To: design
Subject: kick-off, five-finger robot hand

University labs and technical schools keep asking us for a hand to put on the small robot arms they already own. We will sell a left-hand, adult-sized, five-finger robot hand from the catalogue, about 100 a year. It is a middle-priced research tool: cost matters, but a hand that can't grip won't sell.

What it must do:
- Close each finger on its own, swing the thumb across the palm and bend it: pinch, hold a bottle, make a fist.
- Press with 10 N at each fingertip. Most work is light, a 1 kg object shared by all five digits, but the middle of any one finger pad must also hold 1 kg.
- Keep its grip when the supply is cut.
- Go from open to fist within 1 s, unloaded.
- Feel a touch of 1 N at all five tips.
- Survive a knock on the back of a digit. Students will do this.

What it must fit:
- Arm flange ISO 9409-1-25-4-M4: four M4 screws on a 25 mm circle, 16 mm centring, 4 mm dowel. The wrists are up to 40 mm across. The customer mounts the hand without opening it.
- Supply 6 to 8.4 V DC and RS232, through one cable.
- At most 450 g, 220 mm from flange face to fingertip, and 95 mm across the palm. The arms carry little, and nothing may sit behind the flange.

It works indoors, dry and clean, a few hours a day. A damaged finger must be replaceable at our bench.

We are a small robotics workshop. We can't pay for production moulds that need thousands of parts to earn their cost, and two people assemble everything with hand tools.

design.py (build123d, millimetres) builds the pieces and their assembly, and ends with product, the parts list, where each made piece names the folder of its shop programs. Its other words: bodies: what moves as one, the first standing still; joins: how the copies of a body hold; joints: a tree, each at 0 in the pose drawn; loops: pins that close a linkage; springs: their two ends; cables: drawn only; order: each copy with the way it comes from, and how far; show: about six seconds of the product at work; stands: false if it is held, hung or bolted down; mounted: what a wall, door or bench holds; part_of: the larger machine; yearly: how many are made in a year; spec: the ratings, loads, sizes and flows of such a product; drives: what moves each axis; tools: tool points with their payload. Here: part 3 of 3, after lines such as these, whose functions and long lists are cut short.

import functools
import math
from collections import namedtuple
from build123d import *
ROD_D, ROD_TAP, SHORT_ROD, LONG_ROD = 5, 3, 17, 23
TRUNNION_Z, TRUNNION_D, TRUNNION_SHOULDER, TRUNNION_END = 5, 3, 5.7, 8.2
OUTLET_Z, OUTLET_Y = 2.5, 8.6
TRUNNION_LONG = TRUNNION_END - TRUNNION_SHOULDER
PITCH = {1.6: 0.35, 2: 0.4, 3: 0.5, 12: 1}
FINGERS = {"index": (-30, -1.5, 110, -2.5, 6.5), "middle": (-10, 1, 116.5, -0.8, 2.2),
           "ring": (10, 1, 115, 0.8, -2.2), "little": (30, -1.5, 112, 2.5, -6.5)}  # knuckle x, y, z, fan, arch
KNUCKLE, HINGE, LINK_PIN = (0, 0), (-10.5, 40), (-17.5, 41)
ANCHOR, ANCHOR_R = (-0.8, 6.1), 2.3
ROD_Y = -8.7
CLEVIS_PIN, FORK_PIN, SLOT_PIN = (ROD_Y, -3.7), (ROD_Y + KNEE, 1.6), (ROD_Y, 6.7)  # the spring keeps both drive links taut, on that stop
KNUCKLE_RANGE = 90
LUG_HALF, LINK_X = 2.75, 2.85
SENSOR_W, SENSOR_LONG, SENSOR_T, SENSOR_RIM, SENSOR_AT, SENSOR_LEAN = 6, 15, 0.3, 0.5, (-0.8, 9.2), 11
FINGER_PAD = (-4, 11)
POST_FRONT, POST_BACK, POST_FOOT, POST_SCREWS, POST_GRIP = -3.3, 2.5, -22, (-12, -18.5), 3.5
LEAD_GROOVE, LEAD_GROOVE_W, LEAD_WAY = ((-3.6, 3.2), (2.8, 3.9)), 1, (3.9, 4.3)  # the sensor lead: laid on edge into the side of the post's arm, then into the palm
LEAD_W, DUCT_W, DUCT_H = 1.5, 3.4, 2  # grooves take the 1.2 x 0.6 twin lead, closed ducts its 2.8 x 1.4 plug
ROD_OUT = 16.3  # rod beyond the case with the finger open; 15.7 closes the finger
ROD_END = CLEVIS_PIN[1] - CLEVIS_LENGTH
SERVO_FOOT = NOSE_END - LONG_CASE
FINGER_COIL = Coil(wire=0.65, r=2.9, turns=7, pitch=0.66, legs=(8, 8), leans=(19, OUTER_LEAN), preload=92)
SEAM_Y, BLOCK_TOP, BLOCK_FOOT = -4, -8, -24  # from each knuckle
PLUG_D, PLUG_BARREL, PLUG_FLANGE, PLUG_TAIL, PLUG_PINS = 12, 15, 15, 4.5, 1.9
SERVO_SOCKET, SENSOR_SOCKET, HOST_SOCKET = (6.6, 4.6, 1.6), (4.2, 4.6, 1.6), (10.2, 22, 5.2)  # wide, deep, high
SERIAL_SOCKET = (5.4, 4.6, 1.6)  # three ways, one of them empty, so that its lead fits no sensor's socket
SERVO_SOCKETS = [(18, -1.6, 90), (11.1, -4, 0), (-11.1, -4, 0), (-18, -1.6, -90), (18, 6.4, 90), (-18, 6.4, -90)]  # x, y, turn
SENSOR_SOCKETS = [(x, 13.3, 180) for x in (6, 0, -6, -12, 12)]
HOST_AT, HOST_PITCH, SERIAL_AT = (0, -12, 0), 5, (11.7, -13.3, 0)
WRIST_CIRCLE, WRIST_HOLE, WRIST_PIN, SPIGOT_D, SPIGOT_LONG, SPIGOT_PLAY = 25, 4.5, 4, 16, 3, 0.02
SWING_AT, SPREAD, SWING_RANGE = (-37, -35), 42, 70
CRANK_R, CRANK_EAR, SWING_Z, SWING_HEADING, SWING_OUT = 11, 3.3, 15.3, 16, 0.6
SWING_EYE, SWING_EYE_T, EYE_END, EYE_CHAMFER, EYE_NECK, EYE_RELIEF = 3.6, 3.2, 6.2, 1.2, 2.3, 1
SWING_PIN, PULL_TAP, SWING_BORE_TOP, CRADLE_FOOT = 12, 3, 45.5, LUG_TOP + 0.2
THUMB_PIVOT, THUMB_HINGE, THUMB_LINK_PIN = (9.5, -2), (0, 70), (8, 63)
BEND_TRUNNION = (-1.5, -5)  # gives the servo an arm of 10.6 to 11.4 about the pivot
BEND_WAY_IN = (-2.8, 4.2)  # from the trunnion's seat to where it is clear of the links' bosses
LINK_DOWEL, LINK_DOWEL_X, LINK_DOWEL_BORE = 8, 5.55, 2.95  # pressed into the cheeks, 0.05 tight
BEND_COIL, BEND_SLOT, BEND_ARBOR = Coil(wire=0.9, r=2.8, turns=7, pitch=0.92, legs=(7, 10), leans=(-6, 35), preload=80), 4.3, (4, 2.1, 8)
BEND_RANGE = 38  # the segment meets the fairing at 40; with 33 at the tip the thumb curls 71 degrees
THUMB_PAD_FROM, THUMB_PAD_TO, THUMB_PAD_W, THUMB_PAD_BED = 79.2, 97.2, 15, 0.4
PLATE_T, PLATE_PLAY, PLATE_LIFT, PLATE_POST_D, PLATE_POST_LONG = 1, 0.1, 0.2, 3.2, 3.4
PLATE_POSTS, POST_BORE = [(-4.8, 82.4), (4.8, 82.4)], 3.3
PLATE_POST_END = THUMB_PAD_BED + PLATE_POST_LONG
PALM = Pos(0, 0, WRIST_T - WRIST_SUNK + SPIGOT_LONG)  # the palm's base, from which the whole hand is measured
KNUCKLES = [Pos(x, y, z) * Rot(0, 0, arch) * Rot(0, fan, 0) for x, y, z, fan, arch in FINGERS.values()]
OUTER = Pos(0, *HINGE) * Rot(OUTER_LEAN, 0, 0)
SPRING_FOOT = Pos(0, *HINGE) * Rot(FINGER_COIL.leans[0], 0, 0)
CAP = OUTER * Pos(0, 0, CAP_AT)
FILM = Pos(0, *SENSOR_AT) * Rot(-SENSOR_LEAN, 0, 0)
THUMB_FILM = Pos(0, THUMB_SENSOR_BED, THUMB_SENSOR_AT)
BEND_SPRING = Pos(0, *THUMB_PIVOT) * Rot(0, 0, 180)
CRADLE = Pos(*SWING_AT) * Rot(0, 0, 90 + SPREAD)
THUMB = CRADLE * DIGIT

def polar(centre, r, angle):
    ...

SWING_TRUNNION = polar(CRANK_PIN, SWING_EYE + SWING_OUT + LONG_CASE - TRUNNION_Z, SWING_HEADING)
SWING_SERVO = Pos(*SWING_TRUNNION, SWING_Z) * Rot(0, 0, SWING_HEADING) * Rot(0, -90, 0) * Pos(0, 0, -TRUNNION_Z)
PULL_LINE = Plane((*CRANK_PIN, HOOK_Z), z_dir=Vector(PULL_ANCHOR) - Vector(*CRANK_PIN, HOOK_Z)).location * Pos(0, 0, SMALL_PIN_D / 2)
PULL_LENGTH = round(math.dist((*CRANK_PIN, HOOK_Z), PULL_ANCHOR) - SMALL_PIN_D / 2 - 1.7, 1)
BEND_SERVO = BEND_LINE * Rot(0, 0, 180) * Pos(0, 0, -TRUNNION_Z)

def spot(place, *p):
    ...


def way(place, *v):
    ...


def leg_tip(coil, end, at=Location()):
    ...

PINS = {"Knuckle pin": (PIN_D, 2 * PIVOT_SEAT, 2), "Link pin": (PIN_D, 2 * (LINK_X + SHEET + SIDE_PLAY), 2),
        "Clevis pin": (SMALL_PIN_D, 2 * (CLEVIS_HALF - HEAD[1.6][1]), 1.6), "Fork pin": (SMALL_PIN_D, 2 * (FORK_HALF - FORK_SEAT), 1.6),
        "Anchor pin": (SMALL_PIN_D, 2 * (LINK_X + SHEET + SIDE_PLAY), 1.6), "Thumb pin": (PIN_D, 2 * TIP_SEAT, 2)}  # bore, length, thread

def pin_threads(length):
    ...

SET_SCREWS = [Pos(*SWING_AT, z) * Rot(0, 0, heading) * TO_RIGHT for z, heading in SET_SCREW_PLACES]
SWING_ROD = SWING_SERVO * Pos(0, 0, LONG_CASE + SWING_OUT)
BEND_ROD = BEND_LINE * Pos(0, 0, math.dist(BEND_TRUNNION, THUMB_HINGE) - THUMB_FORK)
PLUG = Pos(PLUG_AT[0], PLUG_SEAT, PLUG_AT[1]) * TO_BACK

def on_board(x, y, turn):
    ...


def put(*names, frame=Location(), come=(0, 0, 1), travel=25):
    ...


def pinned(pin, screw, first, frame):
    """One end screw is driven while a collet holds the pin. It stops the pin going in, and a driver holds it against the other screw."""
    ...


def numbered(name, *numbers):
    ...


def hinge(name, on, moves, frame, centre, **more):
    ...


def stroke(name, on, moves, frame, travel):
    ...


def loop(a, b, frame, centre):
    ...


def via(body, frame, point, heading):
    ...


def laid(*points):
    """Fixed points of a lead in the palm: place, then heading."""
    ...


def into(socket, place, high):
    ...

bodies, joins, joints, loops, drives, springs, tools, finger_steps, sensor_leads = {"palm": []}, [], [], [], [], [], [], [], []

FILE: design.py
for n, (f, k) in enumerate(zip(FINGERS, KNUCKLES), 1):
    a, b = 2 * n - 1, 2 * n
    bodies |= {
        f"{f} first": [f"First segment-{n}", f"Knuckle pin-{n}", f"Knuckle pin-{4 + n}", f"Torsion spring-{n}", f"Spring arbor-{n}", *numbered("Pivot screw", a, b, 8 + a, 8 + b)],
        f"{f} outer": [f"Outer segment-{n}", f"Finger tip-{n}", f"Pressure sensor-{n}", f"Link pin-{n}", *numbered("Pivot screw", 16 + a, 16 + b)],
        f"{f} right coupler": [f"Coupling link-{a}"], f"{f} left coupler": [f"Coupling link-{b}"],
        f"{f} rod": [f"Finger servo rod-{n}", f"Clevis-{n}", f"Rod screw-{n}", f"Clevis pin-{n}", *numbered("Link screw", a, b)],
        f"{f} drive links": [f"Short link-{n}", f"Forked link-{n}", f"Fork pin-{n}", f"Slot pin-{n}", *numbered("Link screw", 8 + a, 8 + b)]}
    joins += [[f"Slot pin-{n}", f"Forked link-{n}", "press"], [f"Knuckle bush-{n}", f"Knuckle post-{n}", "press"],
              [f"Pressure sensor-{n}", f"Outer segment-{n}", "glue"], [f"Foam pad-{n}", "Rear housing-1", "glue"],
              [f"Finger tip-{n}", f"Outer segment-{n}", "snap"]]  # the rubber is stretched over the tang's waist
    # From 89 degrees the index tip presses on the palm pad, so the middle joint can bend no further.
    joints += [hinge(f"{f} knuckle", "palm", f"{f} first", k, KNUCKLE, range=[0, KNUCKLE_RANGE]),
               hinge(f"{f} hinge", f"{f} first", f"{f} outer", k, HINGE),
               hinge(f"{f} right anchor", "palm", f"{f} right coupler", k, ANCHOR), hinge(f"{f} left anchor", "palm", f"{f} left coupler", k, ANCHOR),
               stroke(f"{f} stroke", "palm", f"{f} rod", k * Pos(0, ROD_Y, ROD_END), [0.5 - ROD_OUT, 0]),
               hinge(f"{f} clevis", f"{f} rod", f"{f} drive links", k, CLEVIS_PIN)]
    loops += [loop(f"{f} {side} coupler", f"{f} outer", k, LINK_PIN) for side in ("right", "left")] + [loop(f"{f} drive links", f"{f} first", k, SLOT_PIN)]
    # 70 N, 100 N at stall and 18 mm/s unloaded, on a mean arm of 9.9 mm (8.7 open, 11.2 at 50 degrees).
    # 1 kg square on the pad asks 99 N of the rod open, 91 at 30 degrees, 80 at 60 and 84 at 80, with the spring and without friction.
    # No servo has a brake: its lead screw locks itself and holds 100 N
    drives.append({"joint": f"{f} knuckle", "by": [f"Finger servo-{n}", f"Finger servo rod-{n}"], "rated": 0.69, "peak": 0.99, "speed": 104, "brake": True})
    springs.append({"copy": f"Torsion spring-{n}", "from": [f"{f} first", leg_tip(FINGER_COIL, 0, PALM * k * Pos(0, *HINGE))],
                    "to": [f"{f} outer", leg_tip(FINGER_COIL, 1, PALM * k * Pos(0, *HINGE))]})
    tools.append({"on": f"Finger tip-{n}", "at": spot(PALM * k * CAP, 0, *FINGER_PAD), "payload_kg": 1})
    finger_steps += [
        {"group": f"{f} spring", "steps": [{"put": [f"Torsion spring-{n}"]}, put(f"Spring arbor-{n}", frame=k, come=(1, 0, 0))]},
        {"group": f"{f} tip", "steps": [{"put": [f"Outer segment-{n}"]}, put(f"Pressure sensor-{n}", frame=k * CAP * FILM, come=(0, -1, 0)),
                                        put(f"Finger tip-{n}", frame=k * CAP), put(f"@{f} spring", frame=k * CAP, come=(0, 0, -1))]},
        {"group": f"{f} drive", "steps": [{"put": [f"Finger servo-{n}", f"Finger servo rod-{n}"]}, put(f"Clevis-{n}", frame=k), put(f"Rod screw-{n}", frame=k),
                                          put(f"Short link-{n}", frame=k), *pinned(f"Clevis pin-{n}", "Link screw", a, k),
                                          put(f"Forked link-{n}", frame=k), *pinned(f"Fork pin-{n}", "Link screw", 8 + a, k)]},
        {"group": f, "steps": [{"put": [f"Knuckle post-{n}"]}, put(f"Knuckle bush-{n}", frame=k, come=(1, 0, 0)),
                               put(f"Coupling link-{a}", frame=k, come=(1, 0, 0)), put(f"Coupling link-{b}", frame=k, come=(-1, 0, 0)),
                               *pinned(f"Anchor pin-{n}", "Link screw", 16 + a, k),
                               {"put": [f"First segment-{n}"], "path": [way(k, 0, -6, 4), way(k, 0, -14, 42)]},
                               *pinned(f"Knuckle pin-{n}", "Pivot screw", a, k), put(f"@{f} tip", frame=k * SPRING_FOOT),
                               *pinned(f"Knuckle pin-{4 + n}", "Pivot screw", 8 + a, k), *pinned(f"Link pin-{n}", "Pivot screw", 16 + a, k),
                               put(f"@{f} drive", frame=k, come=(0, 0, -1), travel=40), put(f"Slot pin-{n}", frame=k, come=(1, 0, 0))]},
        put(f"@{f}", frame=k, come=(0, -1, 0), travel=55), put(*numbered("Post screw", a, b), frame=k, come=(0, 1, 0))]
    sensor_leads.append([
        via(f"{f} outer", k * CAP * FILM, (0, -SENSOR_T / 2, -SENSOR_LONG / 2), (0, 0.6, -1)), via(f"{f} outer", k * CAP, (0, -0.9, -3), (0, 0.2, -1)),
        via(f"{f} outer", k * OUTER, (0, 1.7, 10), (0, 0, -1)), via(f"{f} outer", k * OUTER, (0, -0.9, 4.6), (0, -0.7, -1)),
        via(f"{f} outer", k * OUTER, (0, -3.8, 0), (0, 0, -1)),
        via(f"{f} first", k, (0, -4.9, 31.4), (0, 0, -1)), via(f"{f} first", k, (0, -9, 22), (0, 0, -1)),  # slack for both joints
        via(f"{f} first", k, (1.4, -5.6, 8), (0.1, 0, -1)),
        *[via("palm", k, (LUG_HALF - LEAD_W / 2, *p), (0, 1, 0.1)) for p in ((-2.6, 3.3), (1.6, 3.8))],  # a dab of silicone keeps it in the groove
        via("palm", k, (3, 4.7, 0.8), (0.2, -0.1, -1)), via("palm", k, (*LEAD_WAY, BLOCK_FOOT - 1), (0, 0, -1)),
        into(SENSOR_SOCKET, SENSOR_SOCKETS[n - 1], 0.9)])

bodies |= {"cradle": ["Thumb cradle-1", "Bend pin-1", "Bend spring-1", "Bend arbor-1", "Crank pin-1", "Crank clip-1", "Link dowel-1", "Link dowel-2", "Link spacer-1"],
           "thumb": ["Thumb segment-1"],
           "thumb end": ["Thumb tip-1", "Thumb pad-1", "Pad plate-1", "Pad screw-1", "Pad screw-2", "Pressure sensor-5", "Thumb pin-1", "Thumb pin-2",
                         *numbered("Pivot screw", 25, 26, 27, 28)],
           "thumb far link": ["Thumb link-1"], "thumb near link": ["Thumb link-2"],
           "bend servo": ["Thumb servo-1", "Trunnion bush-1", "Trunnion screw-1"], "bend rod": ["Thumb servo rod-1", "Thumb fork-1", "Fork screw-1"],
           "swing servo": ["Swing servo-1", "Trunnion bush-2", "Trunnion screw-2"], "swing rod": ["Swing servo rod-1", "Swing eye-1"]}
joints += [{"name": "thumb swing", "type": "hinge", "on": "palm", "moves": "cradle", "at": spot(PALM, *SWING_AT, SWING_Z), "axis": [0, 0, 1], "range": [0, SWING_RANGE]},
           hinge("swing trunnion", "palm", "swing servo", SWING_SERVO, (0, TRUNNION_Z)), stroke("swing stroke", "swing servo", "swing rod", SWING_ROD, [0, 15.9]),
           hinge("thumb bend", "cradle", "thumb", THUMB, THUMB_PIVOT, range=[0, BEND_RANGE]), hinge("thumb hinge", "thumb", "thumb end", THUMB, THUMB_HINGE),
           hinge("thumb far anchor", "cradle", "thumb far link", THUMB, (0, 0)), hinge("thumb near anchor", "cradle", "thumb near link", THUMB, (0, 0)),
           hinge("bend trunnion", "cradle", "bend servo", THUMB, BEND_TRUNNION), stroke("bend stroke", "bend servo", "bend rod", BEND_ROD, [-9, 0])]
loops += [loop("swing rod", "cradle", SWING_ROD, (0, SWING_EYE)), loop("bend rod", "thumb end", THUMB, THUMB_HINGE),
          loop("thumb far link", "thumb end", THUMB, THUMB_LINK_PIN), loop("thumb near link", "thumb end", THUMB, THUMB_LINK_PIN)]
springs += [{"copy": "Bend spring-1", "from": ["cradle", leg_tip(BEND_COIL, 0, PALM * THUMB * BEND_SPRING)],
             "to": ["thumb", leg_tip(BEND_COIL, 1, PALM * THUMB * BEND_SPRING)]},
            {"copy": "Swing spring-1", "from": ["cradle", spot(PALM * PULL_LINE, 0, 0, 0)], "to": ["palm", spot(PALM * PULL_LINE, 0, 0, PULL_LENGTH)]}]
# The swing takes 12.6 mm for 70 degrees, the bend 7.4 mm for 38; both torques are those on the shortest arm, 9 and 10.6 mm.
# At stall the pad gives 10 N open and 11.1 N fully bent, and the spring 0.4 N more; sideways it gives 10.9 N, less up to 0.9 for the spring.
drives += [{"joint": "thumb swing", "by": ["Swing servo-1", "Swing servo rod-1"], "rated": 0.63, "peak": 0.9, "speed": 100, "brake": True},
           {"joint": "thumb bend", "by": ["Thumb servo-1", "Thumb servo rod-1"], "rated": 0.74, "peak": 1.05, "speed": 70, "brake": True}]
tools.append({"on": "Thumb pad-1", "at": spot(PALM * THUMB, 0, -2.4, (THUMB_PAD_FROM + THUMB_PAD_TO) / 2), "payload_kg": 1})
# Every screw of a pivot, trunnion or rod, the swing eye and the set screws go in with medium thread locker; all pivots are greased.
joins += [["Palm pad-1", "Front shell-1", "glue"], ["Thumb pad-1", "Pad plate-1", "glue"], ["Pressure sensor-5", "Thumb tip-1", "glue"],
          *[[c, "Thumb cradle-1", "press"] for c in ("Bend pin-1", "Crank pin-1", "Link dowel-1", "Link dowel-2")],
          *[[c, "Rear housing-1", "press"] for c in numbered("Insert", 1, 2, 3, 4, 5, 6, 11, 12, 13) + numbered("Base insert", 1, 2) + numbered("Wrist insert", 1, 2, 3, 4)],
          *[[c, "Front shell-1", "press"] for c in numbered("Insert", 7, 8, 9, 10) + ["Spring anchor-1", "Blanking plug-1"]]]
sockets = numbered("Servo socket", *range(1, 7)) + numbered("Sensor socket", *range(1, 6)) + ["Serial socket-1", "Host socket-1"]
joins += [[c, "Controller board-1", "solder"] for c in sockets]

outlet = lambda body, frame: via(body, frame, (0, OUTLET_Y, OUTLET_Z), (0, 1, 0))
finger_outlets = [outlet("palm", k * Pos(0, ROD_Y, SERVO_FOOT)) for k in KNUCKLES]
plugged = [into(SERVO_SOCKET, place, 1.3) for place in SERVO_SOCKETS]
servo_leads = [  # cut to length; no bend is tighter than three diameters
    [finger_outlets[0], *laid((-27.4, 6, 31.8, 0, -1, 20), (-27.5, 5.2, 45.6, 0, -1, 20)), plugged[0]],
    [finger_outlets[1], *laid((-11, 6.4, 43.5, -1, -17, 20)), plugged[1]],
    [finger_outlets[2], *laid((10.6, 7.6, 39.3, 2, -9, 20)), plugged[2]],
    [finger_outlets[3], *laid((26.2, 6.1, 33.3, -1, 1, 20), (31.8, 2.9, 48.4, 1, -5, 20)), plugged[5]],
    # The bend servo's lead lies free from its outlet to the back of the palm; its way changes by 1.6 mm over both ranges.
    [outlet("bend servo", BEND_SERVO), *laid((-35.8, -15.5, 33.8, 0, 20, 7), (-31.9, -0.9, 49, 9, 12, 20)), plugged[4]],
    [outlet("swing servo", SWING_SERVO), *laid((20.1, 7, 23.9, -5, -8, 20), (21.6, 4.2, 32, 9, -2, 20), (27.1, 4.3, 42.7, 8, 1, 20)), plugged[3]]]
sensor_leads.append([
    via("thumb end", THUMB * THUMB_FILM, (0, -SENSOR_T / 2, -SENSOR_LONG / 2), (0, 0.5, -1)), via("thumb end", THUMB, (0, 3, 73.5), (0, 0.18, -1)),
    via("thumb", THUMB, (2.2, 4.4, 61.9), (5, 1, -20)), via("thumb", THUMB, (4.9, 3, 50.6), (1, -3, -10)), via("thumb", THUMB, (5.6, 0.2, 43), (1, -8, -20)),
    via("bend servo", THUMB, (6, -3, 27.3), (1, -5, -20)), via("bend servo", THUMB, (7.8, -4.6, 3.1), (-1, -2, -5)), via("cradle", CRADLE, (4, -1.5, 25.4), (-7, -20, -1)),
    *laid((-36.6, -14.3, 31.8, 1, 20, 13), (-35, -1.6, 33, 0, 1, 1), (-35.6, 0, 46, 0, 0, 1),  # slack for the swing
          (-29.5, 3, 66.7, 10, 3, 20), (-19.2, 4.2, 75.9, 20, 1, 1)),
    into(SENSOR_SOCKET, SENSOR_SOCKETS[4], 0.9)])
power_ways = {-1: laid((-5.4, -0.9, 17.4, 6, -3, 20), (-3.3, 2.2, 24.4, 5, 19, 20)), 1: laid((-0.6, -1, 18.7, 4, 1, 10), (1.5, 2.3, 24.4, 3, 9, 10))}
power_leads = [[via("palm", PLUG, (side * PLUG_PINS, PLUG_PINS, -PLUG_TAIL), (0, 0, -1)), *points,
                via("palm", on_board(*HOST_AT), (-side * HOST_PITCH / 2, -HOST_SOCKET[1] / 2, HOST_SOCKET[2] / 2), (0, 1, 0))] for side, points in power_ways.items()]
serial_lead = [via("palm", PLUG, (0, -PLUG_PINS, -PLUG_TAIL), (0, 0, -1)), *laid((-8, 1.6, 20.7, -14, -1, 20), (-11.1, 2.6, 27.7, -2, 5, 20)),
               into(SERIAL_SOCKET, SERIAL_AT, 0.9)]

FRONT, BACK, BELOW, FAR, NEAR = (0, -1, 0), (0, 1, 0), (0, 0, -1), (1, 0, 0), (-1, 0, 0)
order = [
    {"put": ["Rear housing-1"]}, put(*numbered("Insert", 1, 2), *numbered("Base insert", 1, 2), come=FRONT, travel=45),
    put(*numbered("Insert", 3, 4, 5, 6, 11, 12, 13), come=BACK), *[put(f"Foam pad-{n}", frame=k, come=FRONT) for n, k in enumerate(KNUCKLES, 1)],
    put(*numbered("Wrist insert", 1, 2, 3, 4), come=BELOW),
    {"put": ["Wrist connector-1"], "path": [[0, -PLUG_BARREL - 0.5, 0], [0, 0, 2.5], [0, -40, 0]]}, put("Connector nut-1", come=BACK), *finger_steps,
    put("Servo clamp-1", come=FRONT, travel=45), put(*numbered("Inner screw", 1, 2), come=FRONT, travel=45),
    {"group": "bend drive", "steps": [{"put": ["Thumb servo-1", "Thumb servo rod-1"]}, put("Thumb fork-1", frame=BEND_ROD), put("Fork screw-1", frame=BEND_ROD)]},
    {"group": "bend spring", "steps": [{"put": ["Bend spring-1"]}, put("Bend arbor-1", frame=THUMB, come=FAR)]},
    {"group": "thumb tip", "steps": [{"put": ["Thumb tip-1"]}, *[put(c, frame=THUMB, come=FRONT) for c in ("Pressure sensor-5", "Pad plate-1", "Thumb pad-1")],
                                     put("Pad screw-1", "Pad screw-2", frame=THUMB, come=BACK)]},
    {"group": "front", "steps": [
        {"put": ["Front shell-1"]}, put("Insert-7", "Insert-8", "Spring anchor-1", come=BACK), put("Insert-9", frame=SET_SCREWS[0]), put("Insert-10", frame=SET_SCREWS[1]),
        {"put": ["Swing servo-1", "Swing servo rod-1"], "turn": {"at": spot(PALM, *SWING_TRUNNION, SWING_Z), "axis": [0, 0, 1], "angle": -20},
         "path": [[0, 0, -TRUNNION_LONG], [0, 30, 0]]},
        put("Trunnion bush-2", come=BELOW), put("Trunnion screw-2", come=BELOW), put("Swing eye-1", frame=SWING_ROD),
        # The cradle is hung bare, before any lead crosses the swing axis.
        put("Thumb cradle-1", frame=CRADLE, come=BACK, travel=35), put("Swing pin-1", come=BELOW, travel=50), put("Set screw-1", frame=SET_SCREWS[0]),
        put("Swing pin-2", come=BELOW), put("Set screw-2", frame=SET_SCREWS[1]),
        put("Crank pin-1", come=BELOW), put("Crank clip-1", come=BACK), put("Blanking plug-1", come=BELOW),
        put("Swing spring-1", come=(*polar((0, 0), 1, 104), 0), travel=40),
        {"put": ["@bend drive"], "path": [way(THUMB, TRUNNION_LONG, 0, 0), way(THUMB, 0, *BEND_WAY_IN), way(THUMB, 0, 0, 45)]},
        put("Trunnion bush-1", frame=THUMB, come=FAR), put("Trunnion screw-1", frame=THUMB, come=FAR),
        put("Thumb link-1", "Thumb link-2", frame=THUMB, travel=80), put("Link spacer-1", frame=THUMB, travel=80),
        put("Link dowel-1", frame=THUMB, come=FAR), put("Link dowel-2", frame=THUMB, come=NEAR),
        {"put": ["Thumb segment-1"], "path": [way(THUMB, 0, 0, 15), way(THUMB, 0, 6, 38), way(THUMB, 0, 0, 35)]},
        put("@bend spring", come=BELOW), put("Bend pin-1", frame=THUMB, come=NEAR, travel=30),
        put("@thumb tip", frame=THUMB), *pinned("Thumb pin-1", "Pivot screw", 25, THUMB), *pinned("Thumb pin-2", "Pivot screw", 27, THUMB)]},
    put("@front", come=FRONT, travel=50), put("Shell screw-1", "Shell screw-2", come=BACK, travel=30),
    put("Base screw-1", "Base screw-2", come=FRONT), put("Palm pad-1", come=FRONT, travel=30),
    {"group": "controller", "steps": [{"put": ["Controller board-1"]}, put(*sockets, come=BACK)]},
    put("@controller", come=BACK), put(*numbered("Inner screw", 3, 4, 5, 6), come=BACK),
    put("Back cover-1", come=BACK), put(*numbered("Inner screw", 7, 8, 9), come=BACK),
    put("Wrist plate-1", come=BELOW), put(*numbered("Wrist screw", 1, 2, 3, 4), come=BELOW)]


def made(name, material, finish, **more):
    return {name: {"folder": name.lower().replace(" ", "_"), "material": material, "finish": finish, **more}}


def thread(male, d, start, end):
    return {"male": male, "d": d, "pitch": PITCH[d], "from": start, "to": end}


def screw(d, length):
    return {"bought": f"low-head cross-recess screw M{d}x{length}, stainless A2", "material": "stainless steel 304", "finish": "stainless steel",
            "threads": [thread(True, d, [0, 0, 0], [0, 0, -length])]}


def grooved(name):
    return {"bought": name, "material": "steel C45", "finish": "steel"}


def tapped_dowel(length):
    return {**grooved(f"hardened dowel pin 3 x {length} with M2 pull thread"), "threads": [thread(False, 2, [0, 0, 0], [0, 0, PULL_TAP])]}


def plastic(name, material):
    return {"bought": name, "material": material, "finish": "white plastic"}


def unit(name, finish, grams, *threads):
    return {"bought": name, "finish": finish, "grams": grams, **({"threads": list(threads)} if threads else {})}


WHITE, DARK, STEEL, BRONZE = "#ececee plastic", "#4a4a4c plastic", "stainless steel", "bronze"
FINGER_SERVO = "micro linear servo actuator LA16, 16 mm stroke, 70 N, 18 mm/s, 8 V 2 A"
THUMB_SERVO = "micro linear servo actuator LA10 with trunnions, 10 mm stroke, 70 N, 18 mm/s, 8 V 2 A"
SWING_UNIT = "micro linear servo actuator LA16 with trunnions, 16 mm stroke, 70 N, 18 mm/s, 8 V 2 A"
WRIST_PLUG = "M12 L-coded power panel connector, 4 pins, 16 A, rear mounting"
WIRE_FINISH = "phosphated steel"  # all springs are of music wire, EN 10270-1 DH, and oiled
rod_thread = thread(False, 3, [0, 0, 0], [0, 0, -ROD_TAP])
trunnion_threads = [thread(False, 1.6, [s * TRUNNION_END, 0, TRUNNION_Z], [s * TRUNNION_SHOULDER, 0, TRUNNION_Z]) for s in (1, -1)]
curl = lambda *angles: {f"{f} knuckle": a for f, a in zip(FINGERS, angles)}

product = {
    "name": "Five-finger robot hand",
    "yearly": 100,
    "pieces": {
        **made("Rear housing", "PA12", WHITE), **made("Front shell", "PA12", WHITE), **made("Palm pad", "rubber NBR", "#333133 rubber"),
        **made("Back cover", "PA12", WHITE), **made("Servo clamp", "aluminium 6061-T6", "aluminium"), **made("Controller board", "FR4", "green plastic"),
        **made("Knuckle post", "aluminium 7075-T6", "aluminium", threads=[thread(False, 2, [0, POST_BACK, z], [0, POST_FRONT, z]) for z in POST_SCREWS]),
        **made("First segment", "PA12", WHITE), **made("Outer segment", "PA12", DARK), **made("Finger tip", "silicone", "#4a4a4c rubber"),
        **made("Coupling link", "stainless steel 304", STEEL), **made("Torsion spring", "spring steel", WIRE_FINISH),
        **made("Bend spring", "spring steel", WIRE_FINISH), **made("Swing spring", "spring steel", WIRE_FINISH),
        **made("Pad plate", "aluminium 7075-T6", "aluminium", threads=[thread(False, 2, [x, PLATE_POST_END, z], [x, THUMB_PAD_BED - PLATE_T, z]) for x, z in PLATE_POSTS]),
        **made("Knuckle bush", "phosphor bronze", BRONZE), **made("Trunnion bush", "phosphor bronze", BRONZE),
        **made("Forked link", "stainless steel 303", STEEL), **made("Short link", "stainless steel 303", STEEL), **made("Clevis", "phosphor bronze", BRONZE),
        **made("Thumb cradle", "PA12", WHITE), **made("Thumb segment", "PA12", WHITE), **made("Thumb tip", "PA12", DARK),
        **made("Thumb pad", "rubber NBR", "#4a4a4c rubber"), **made("Thumb fork", "phosphor bronze", BRONZE), **made("Thumb link", "stainless steel 304", STEEL),
        **made("Swing eye", "phosphor bronze", BRONZE, threads=[thread(True, 3, [0, 0, -ROD_TAP], [0, 0, -EYE_RELIEF])]),
        **made("Crank pin", "stainless steel 303", STEEL), **made("Wrist plate", "aluminium 6061-T6", "aluminium"),
        **{name: made(name, "stainless steel 420", STEEL, threads=[thread(False, m, [0, 0, a], [0, 0, b]) for a, b in pin_threads(length)])[name]
           for name, (_, length, m) in PINS.items()},
        "Finger servo": unit(FINGER_SERVO, "aluminium", 21), "Finger servo rod": unit(FINGER_SERVO, STEEL, 2, rod_thread),
        "Thumb servo": unit(THUMB_SERVO, "aluminium", 19.5, *trunnion_threads), "Thumb servo rod": unit(THUMB_SERVO, STEEL, 1.5, rod_thread),
        "Swing servo": unit(SWING_UNIT, "aluminium", 21, *trunnion_threads), "Swing servo rod": unit(SWING_UNIT, STEEL, 2, rod_thread),
        "Pressure sensor": unit("thin-film force sensor strip, 6 x 15 mm, 0.5 to 20 N", "black plastic", 0.04),
        "Spring arbor": plastic("PTFE tube 4.5 x 3, cut to 5.2", "PTFE"), "Bend arbor": plastic("PTFE tube 4 x 2, cut to 8", "PTFE"),
        "Link spacer": plastic("nylon spacer washer 5 x 3.1 x 1.5", "PA6"), "Blanking plug": plastic("ribbed nylon blanking plug 4 x 6.5", "PA6"),
        "Servo socket": unit("Molex Pico-EZmate connector, 4 pins, 2.5 A, with plug", "black plastic", 0.1),
        "Sensor socket": unit("Molex Pico-EZmate connector, 2 pins, with plug", "black plastic", 0.06),
        "Serial socket": unit("Molex Pico-EZmate connector, 3 pins, with plug", "black plastic", 0.08),
        "Host socket": unit("Amass XT30PW connector, 2 pins, 15 A, with plug", "yellow plastic", 2),
        "Wrist connector": unit(WRIST_PLUG, "chrome", 10, thread(True, 12, [0, 0, 0], [0, 0, PLUG_BARREL])),
        "Connector nut": unit("panel nut M12x1", "chrome", 1.2, thread(False, 12, [0, 0, 0], [0, 0, 2.4])),
        "Pivot screw": screw(2, 3), "Link screw": screw(1.6, 2), "Post screw": screw(2, 8), "Rod screw": screw(3, 6), "Fork screw": screw(3, 12),
        "Inner screw": screw(2, 4), "Shell screw": screw(2, 16), "Base screw": screw(1.6, 6), "Pad screw": screw(2, 3),
        "Trunnion screw": {"bought": "ISO4762 M1.6x4"}, "Set screw": {"bought": "ISO4026 M2x4"}, "Crank clip": {"bought": "DIN6799 1.9"},
        "Slot pin": grooved("centre-grooved pin ISO 8742, 2 x 14"), "Spring anchor": grooved("grooved pin with neck DIN 1469, 2 x 8"),
        "Bend pin": grooved("hardened hinge pin 2 x 28, knurled at one end"), "Swing pin": tapped_dowel(SWING_PIN), "Link dowel": tapped_dowel(LINK_DOWEL),
        "Foam pad": {"bought": "self-adhesive foam pad 8 x 6 x 1.5", "material": "foam", "finish": "black rubber"},
        "Insert": {"bought": "INSERT M2x3"}, "Base insert": {"bought": "INSERT M1.6x3"}, "Wrist insert": {"bought": "INSERT M3x6"},
        "Wrist screw": {"bought": "ISO10642 M3x10"}},
    "bodies": bodies, "joins": joins, "joints": joints, "loops": loops, "drives": drives, "tools": tools, "springs": springs,
    # Rails: 6 to 8.4 V, 12 A with all six servos stalled, by the 16 A wrist connector, two AWG 16 PTFE wires, the 15 A host socket and a 15 A fuse;
    # 3.3 V, 30 mA, from the board's regulator. RS232 comes from the wrist connector's other two pins by a twin lead.
    # Each servo has its own driver and position strip; one four-core lead and a 2.5 A socket bring it the 8 V rail (2 A peak) and the serial bus.
    # Each film sensor reaches a divider and an analogue input by a flat twin lead, 1.2 x 0.6, which is threaded with its plug on.
    # The host's stop button cuts the supply; the lead screws then hold the grip.
    "cables": [*[{"d": 2.3, "finish": "black rubber", "through": lead} for lead in servo_leads],
               *[{"d": 0.6, "finish": "grey plastic", "through": lead} for lead in sensor_leads + [serial_lead]],
               *[{"d": 1.9, "finish": "black plastic", "through": lead} for lead in power_leads]],
    "order": order,
    "show": [{"move": {**curl(48, 20, 14, 10), "thumb swing": 69, "thumb bend": 24}, "seconds": 1.4},  # pinch
             {"move": {**curl(0, 0, 0, 0), "thumb bend": 0}, "seconds": 0.9},
             {"move": {**curl(46, 50, 52, 54), "thumb bend": 14}, "seconds": 1},  # round a bottle
             {"move": {**curl(10, 10, 10, 10), "thumb swing": 0, "thumb bend": 0}, "seconds": 1.1},
             {"move": {**curl(84, 90, 90, 90), "thumb bend": BEND_RANGE}, "seconds": 1.1},  # fist
             {"move": {**curl(0, 0, 0, 0), "thumb bend": 0}, "seconds": 1.2}],
    "stands": False, "mounted": ["Wrist plate-1"], "part_of": "robot arm",
    "spec": {"grams": 380, "volts": 8.4, "mates": [["Wrist plate-1", f"PCD {WRIST_CIRCLE}"]]},
}
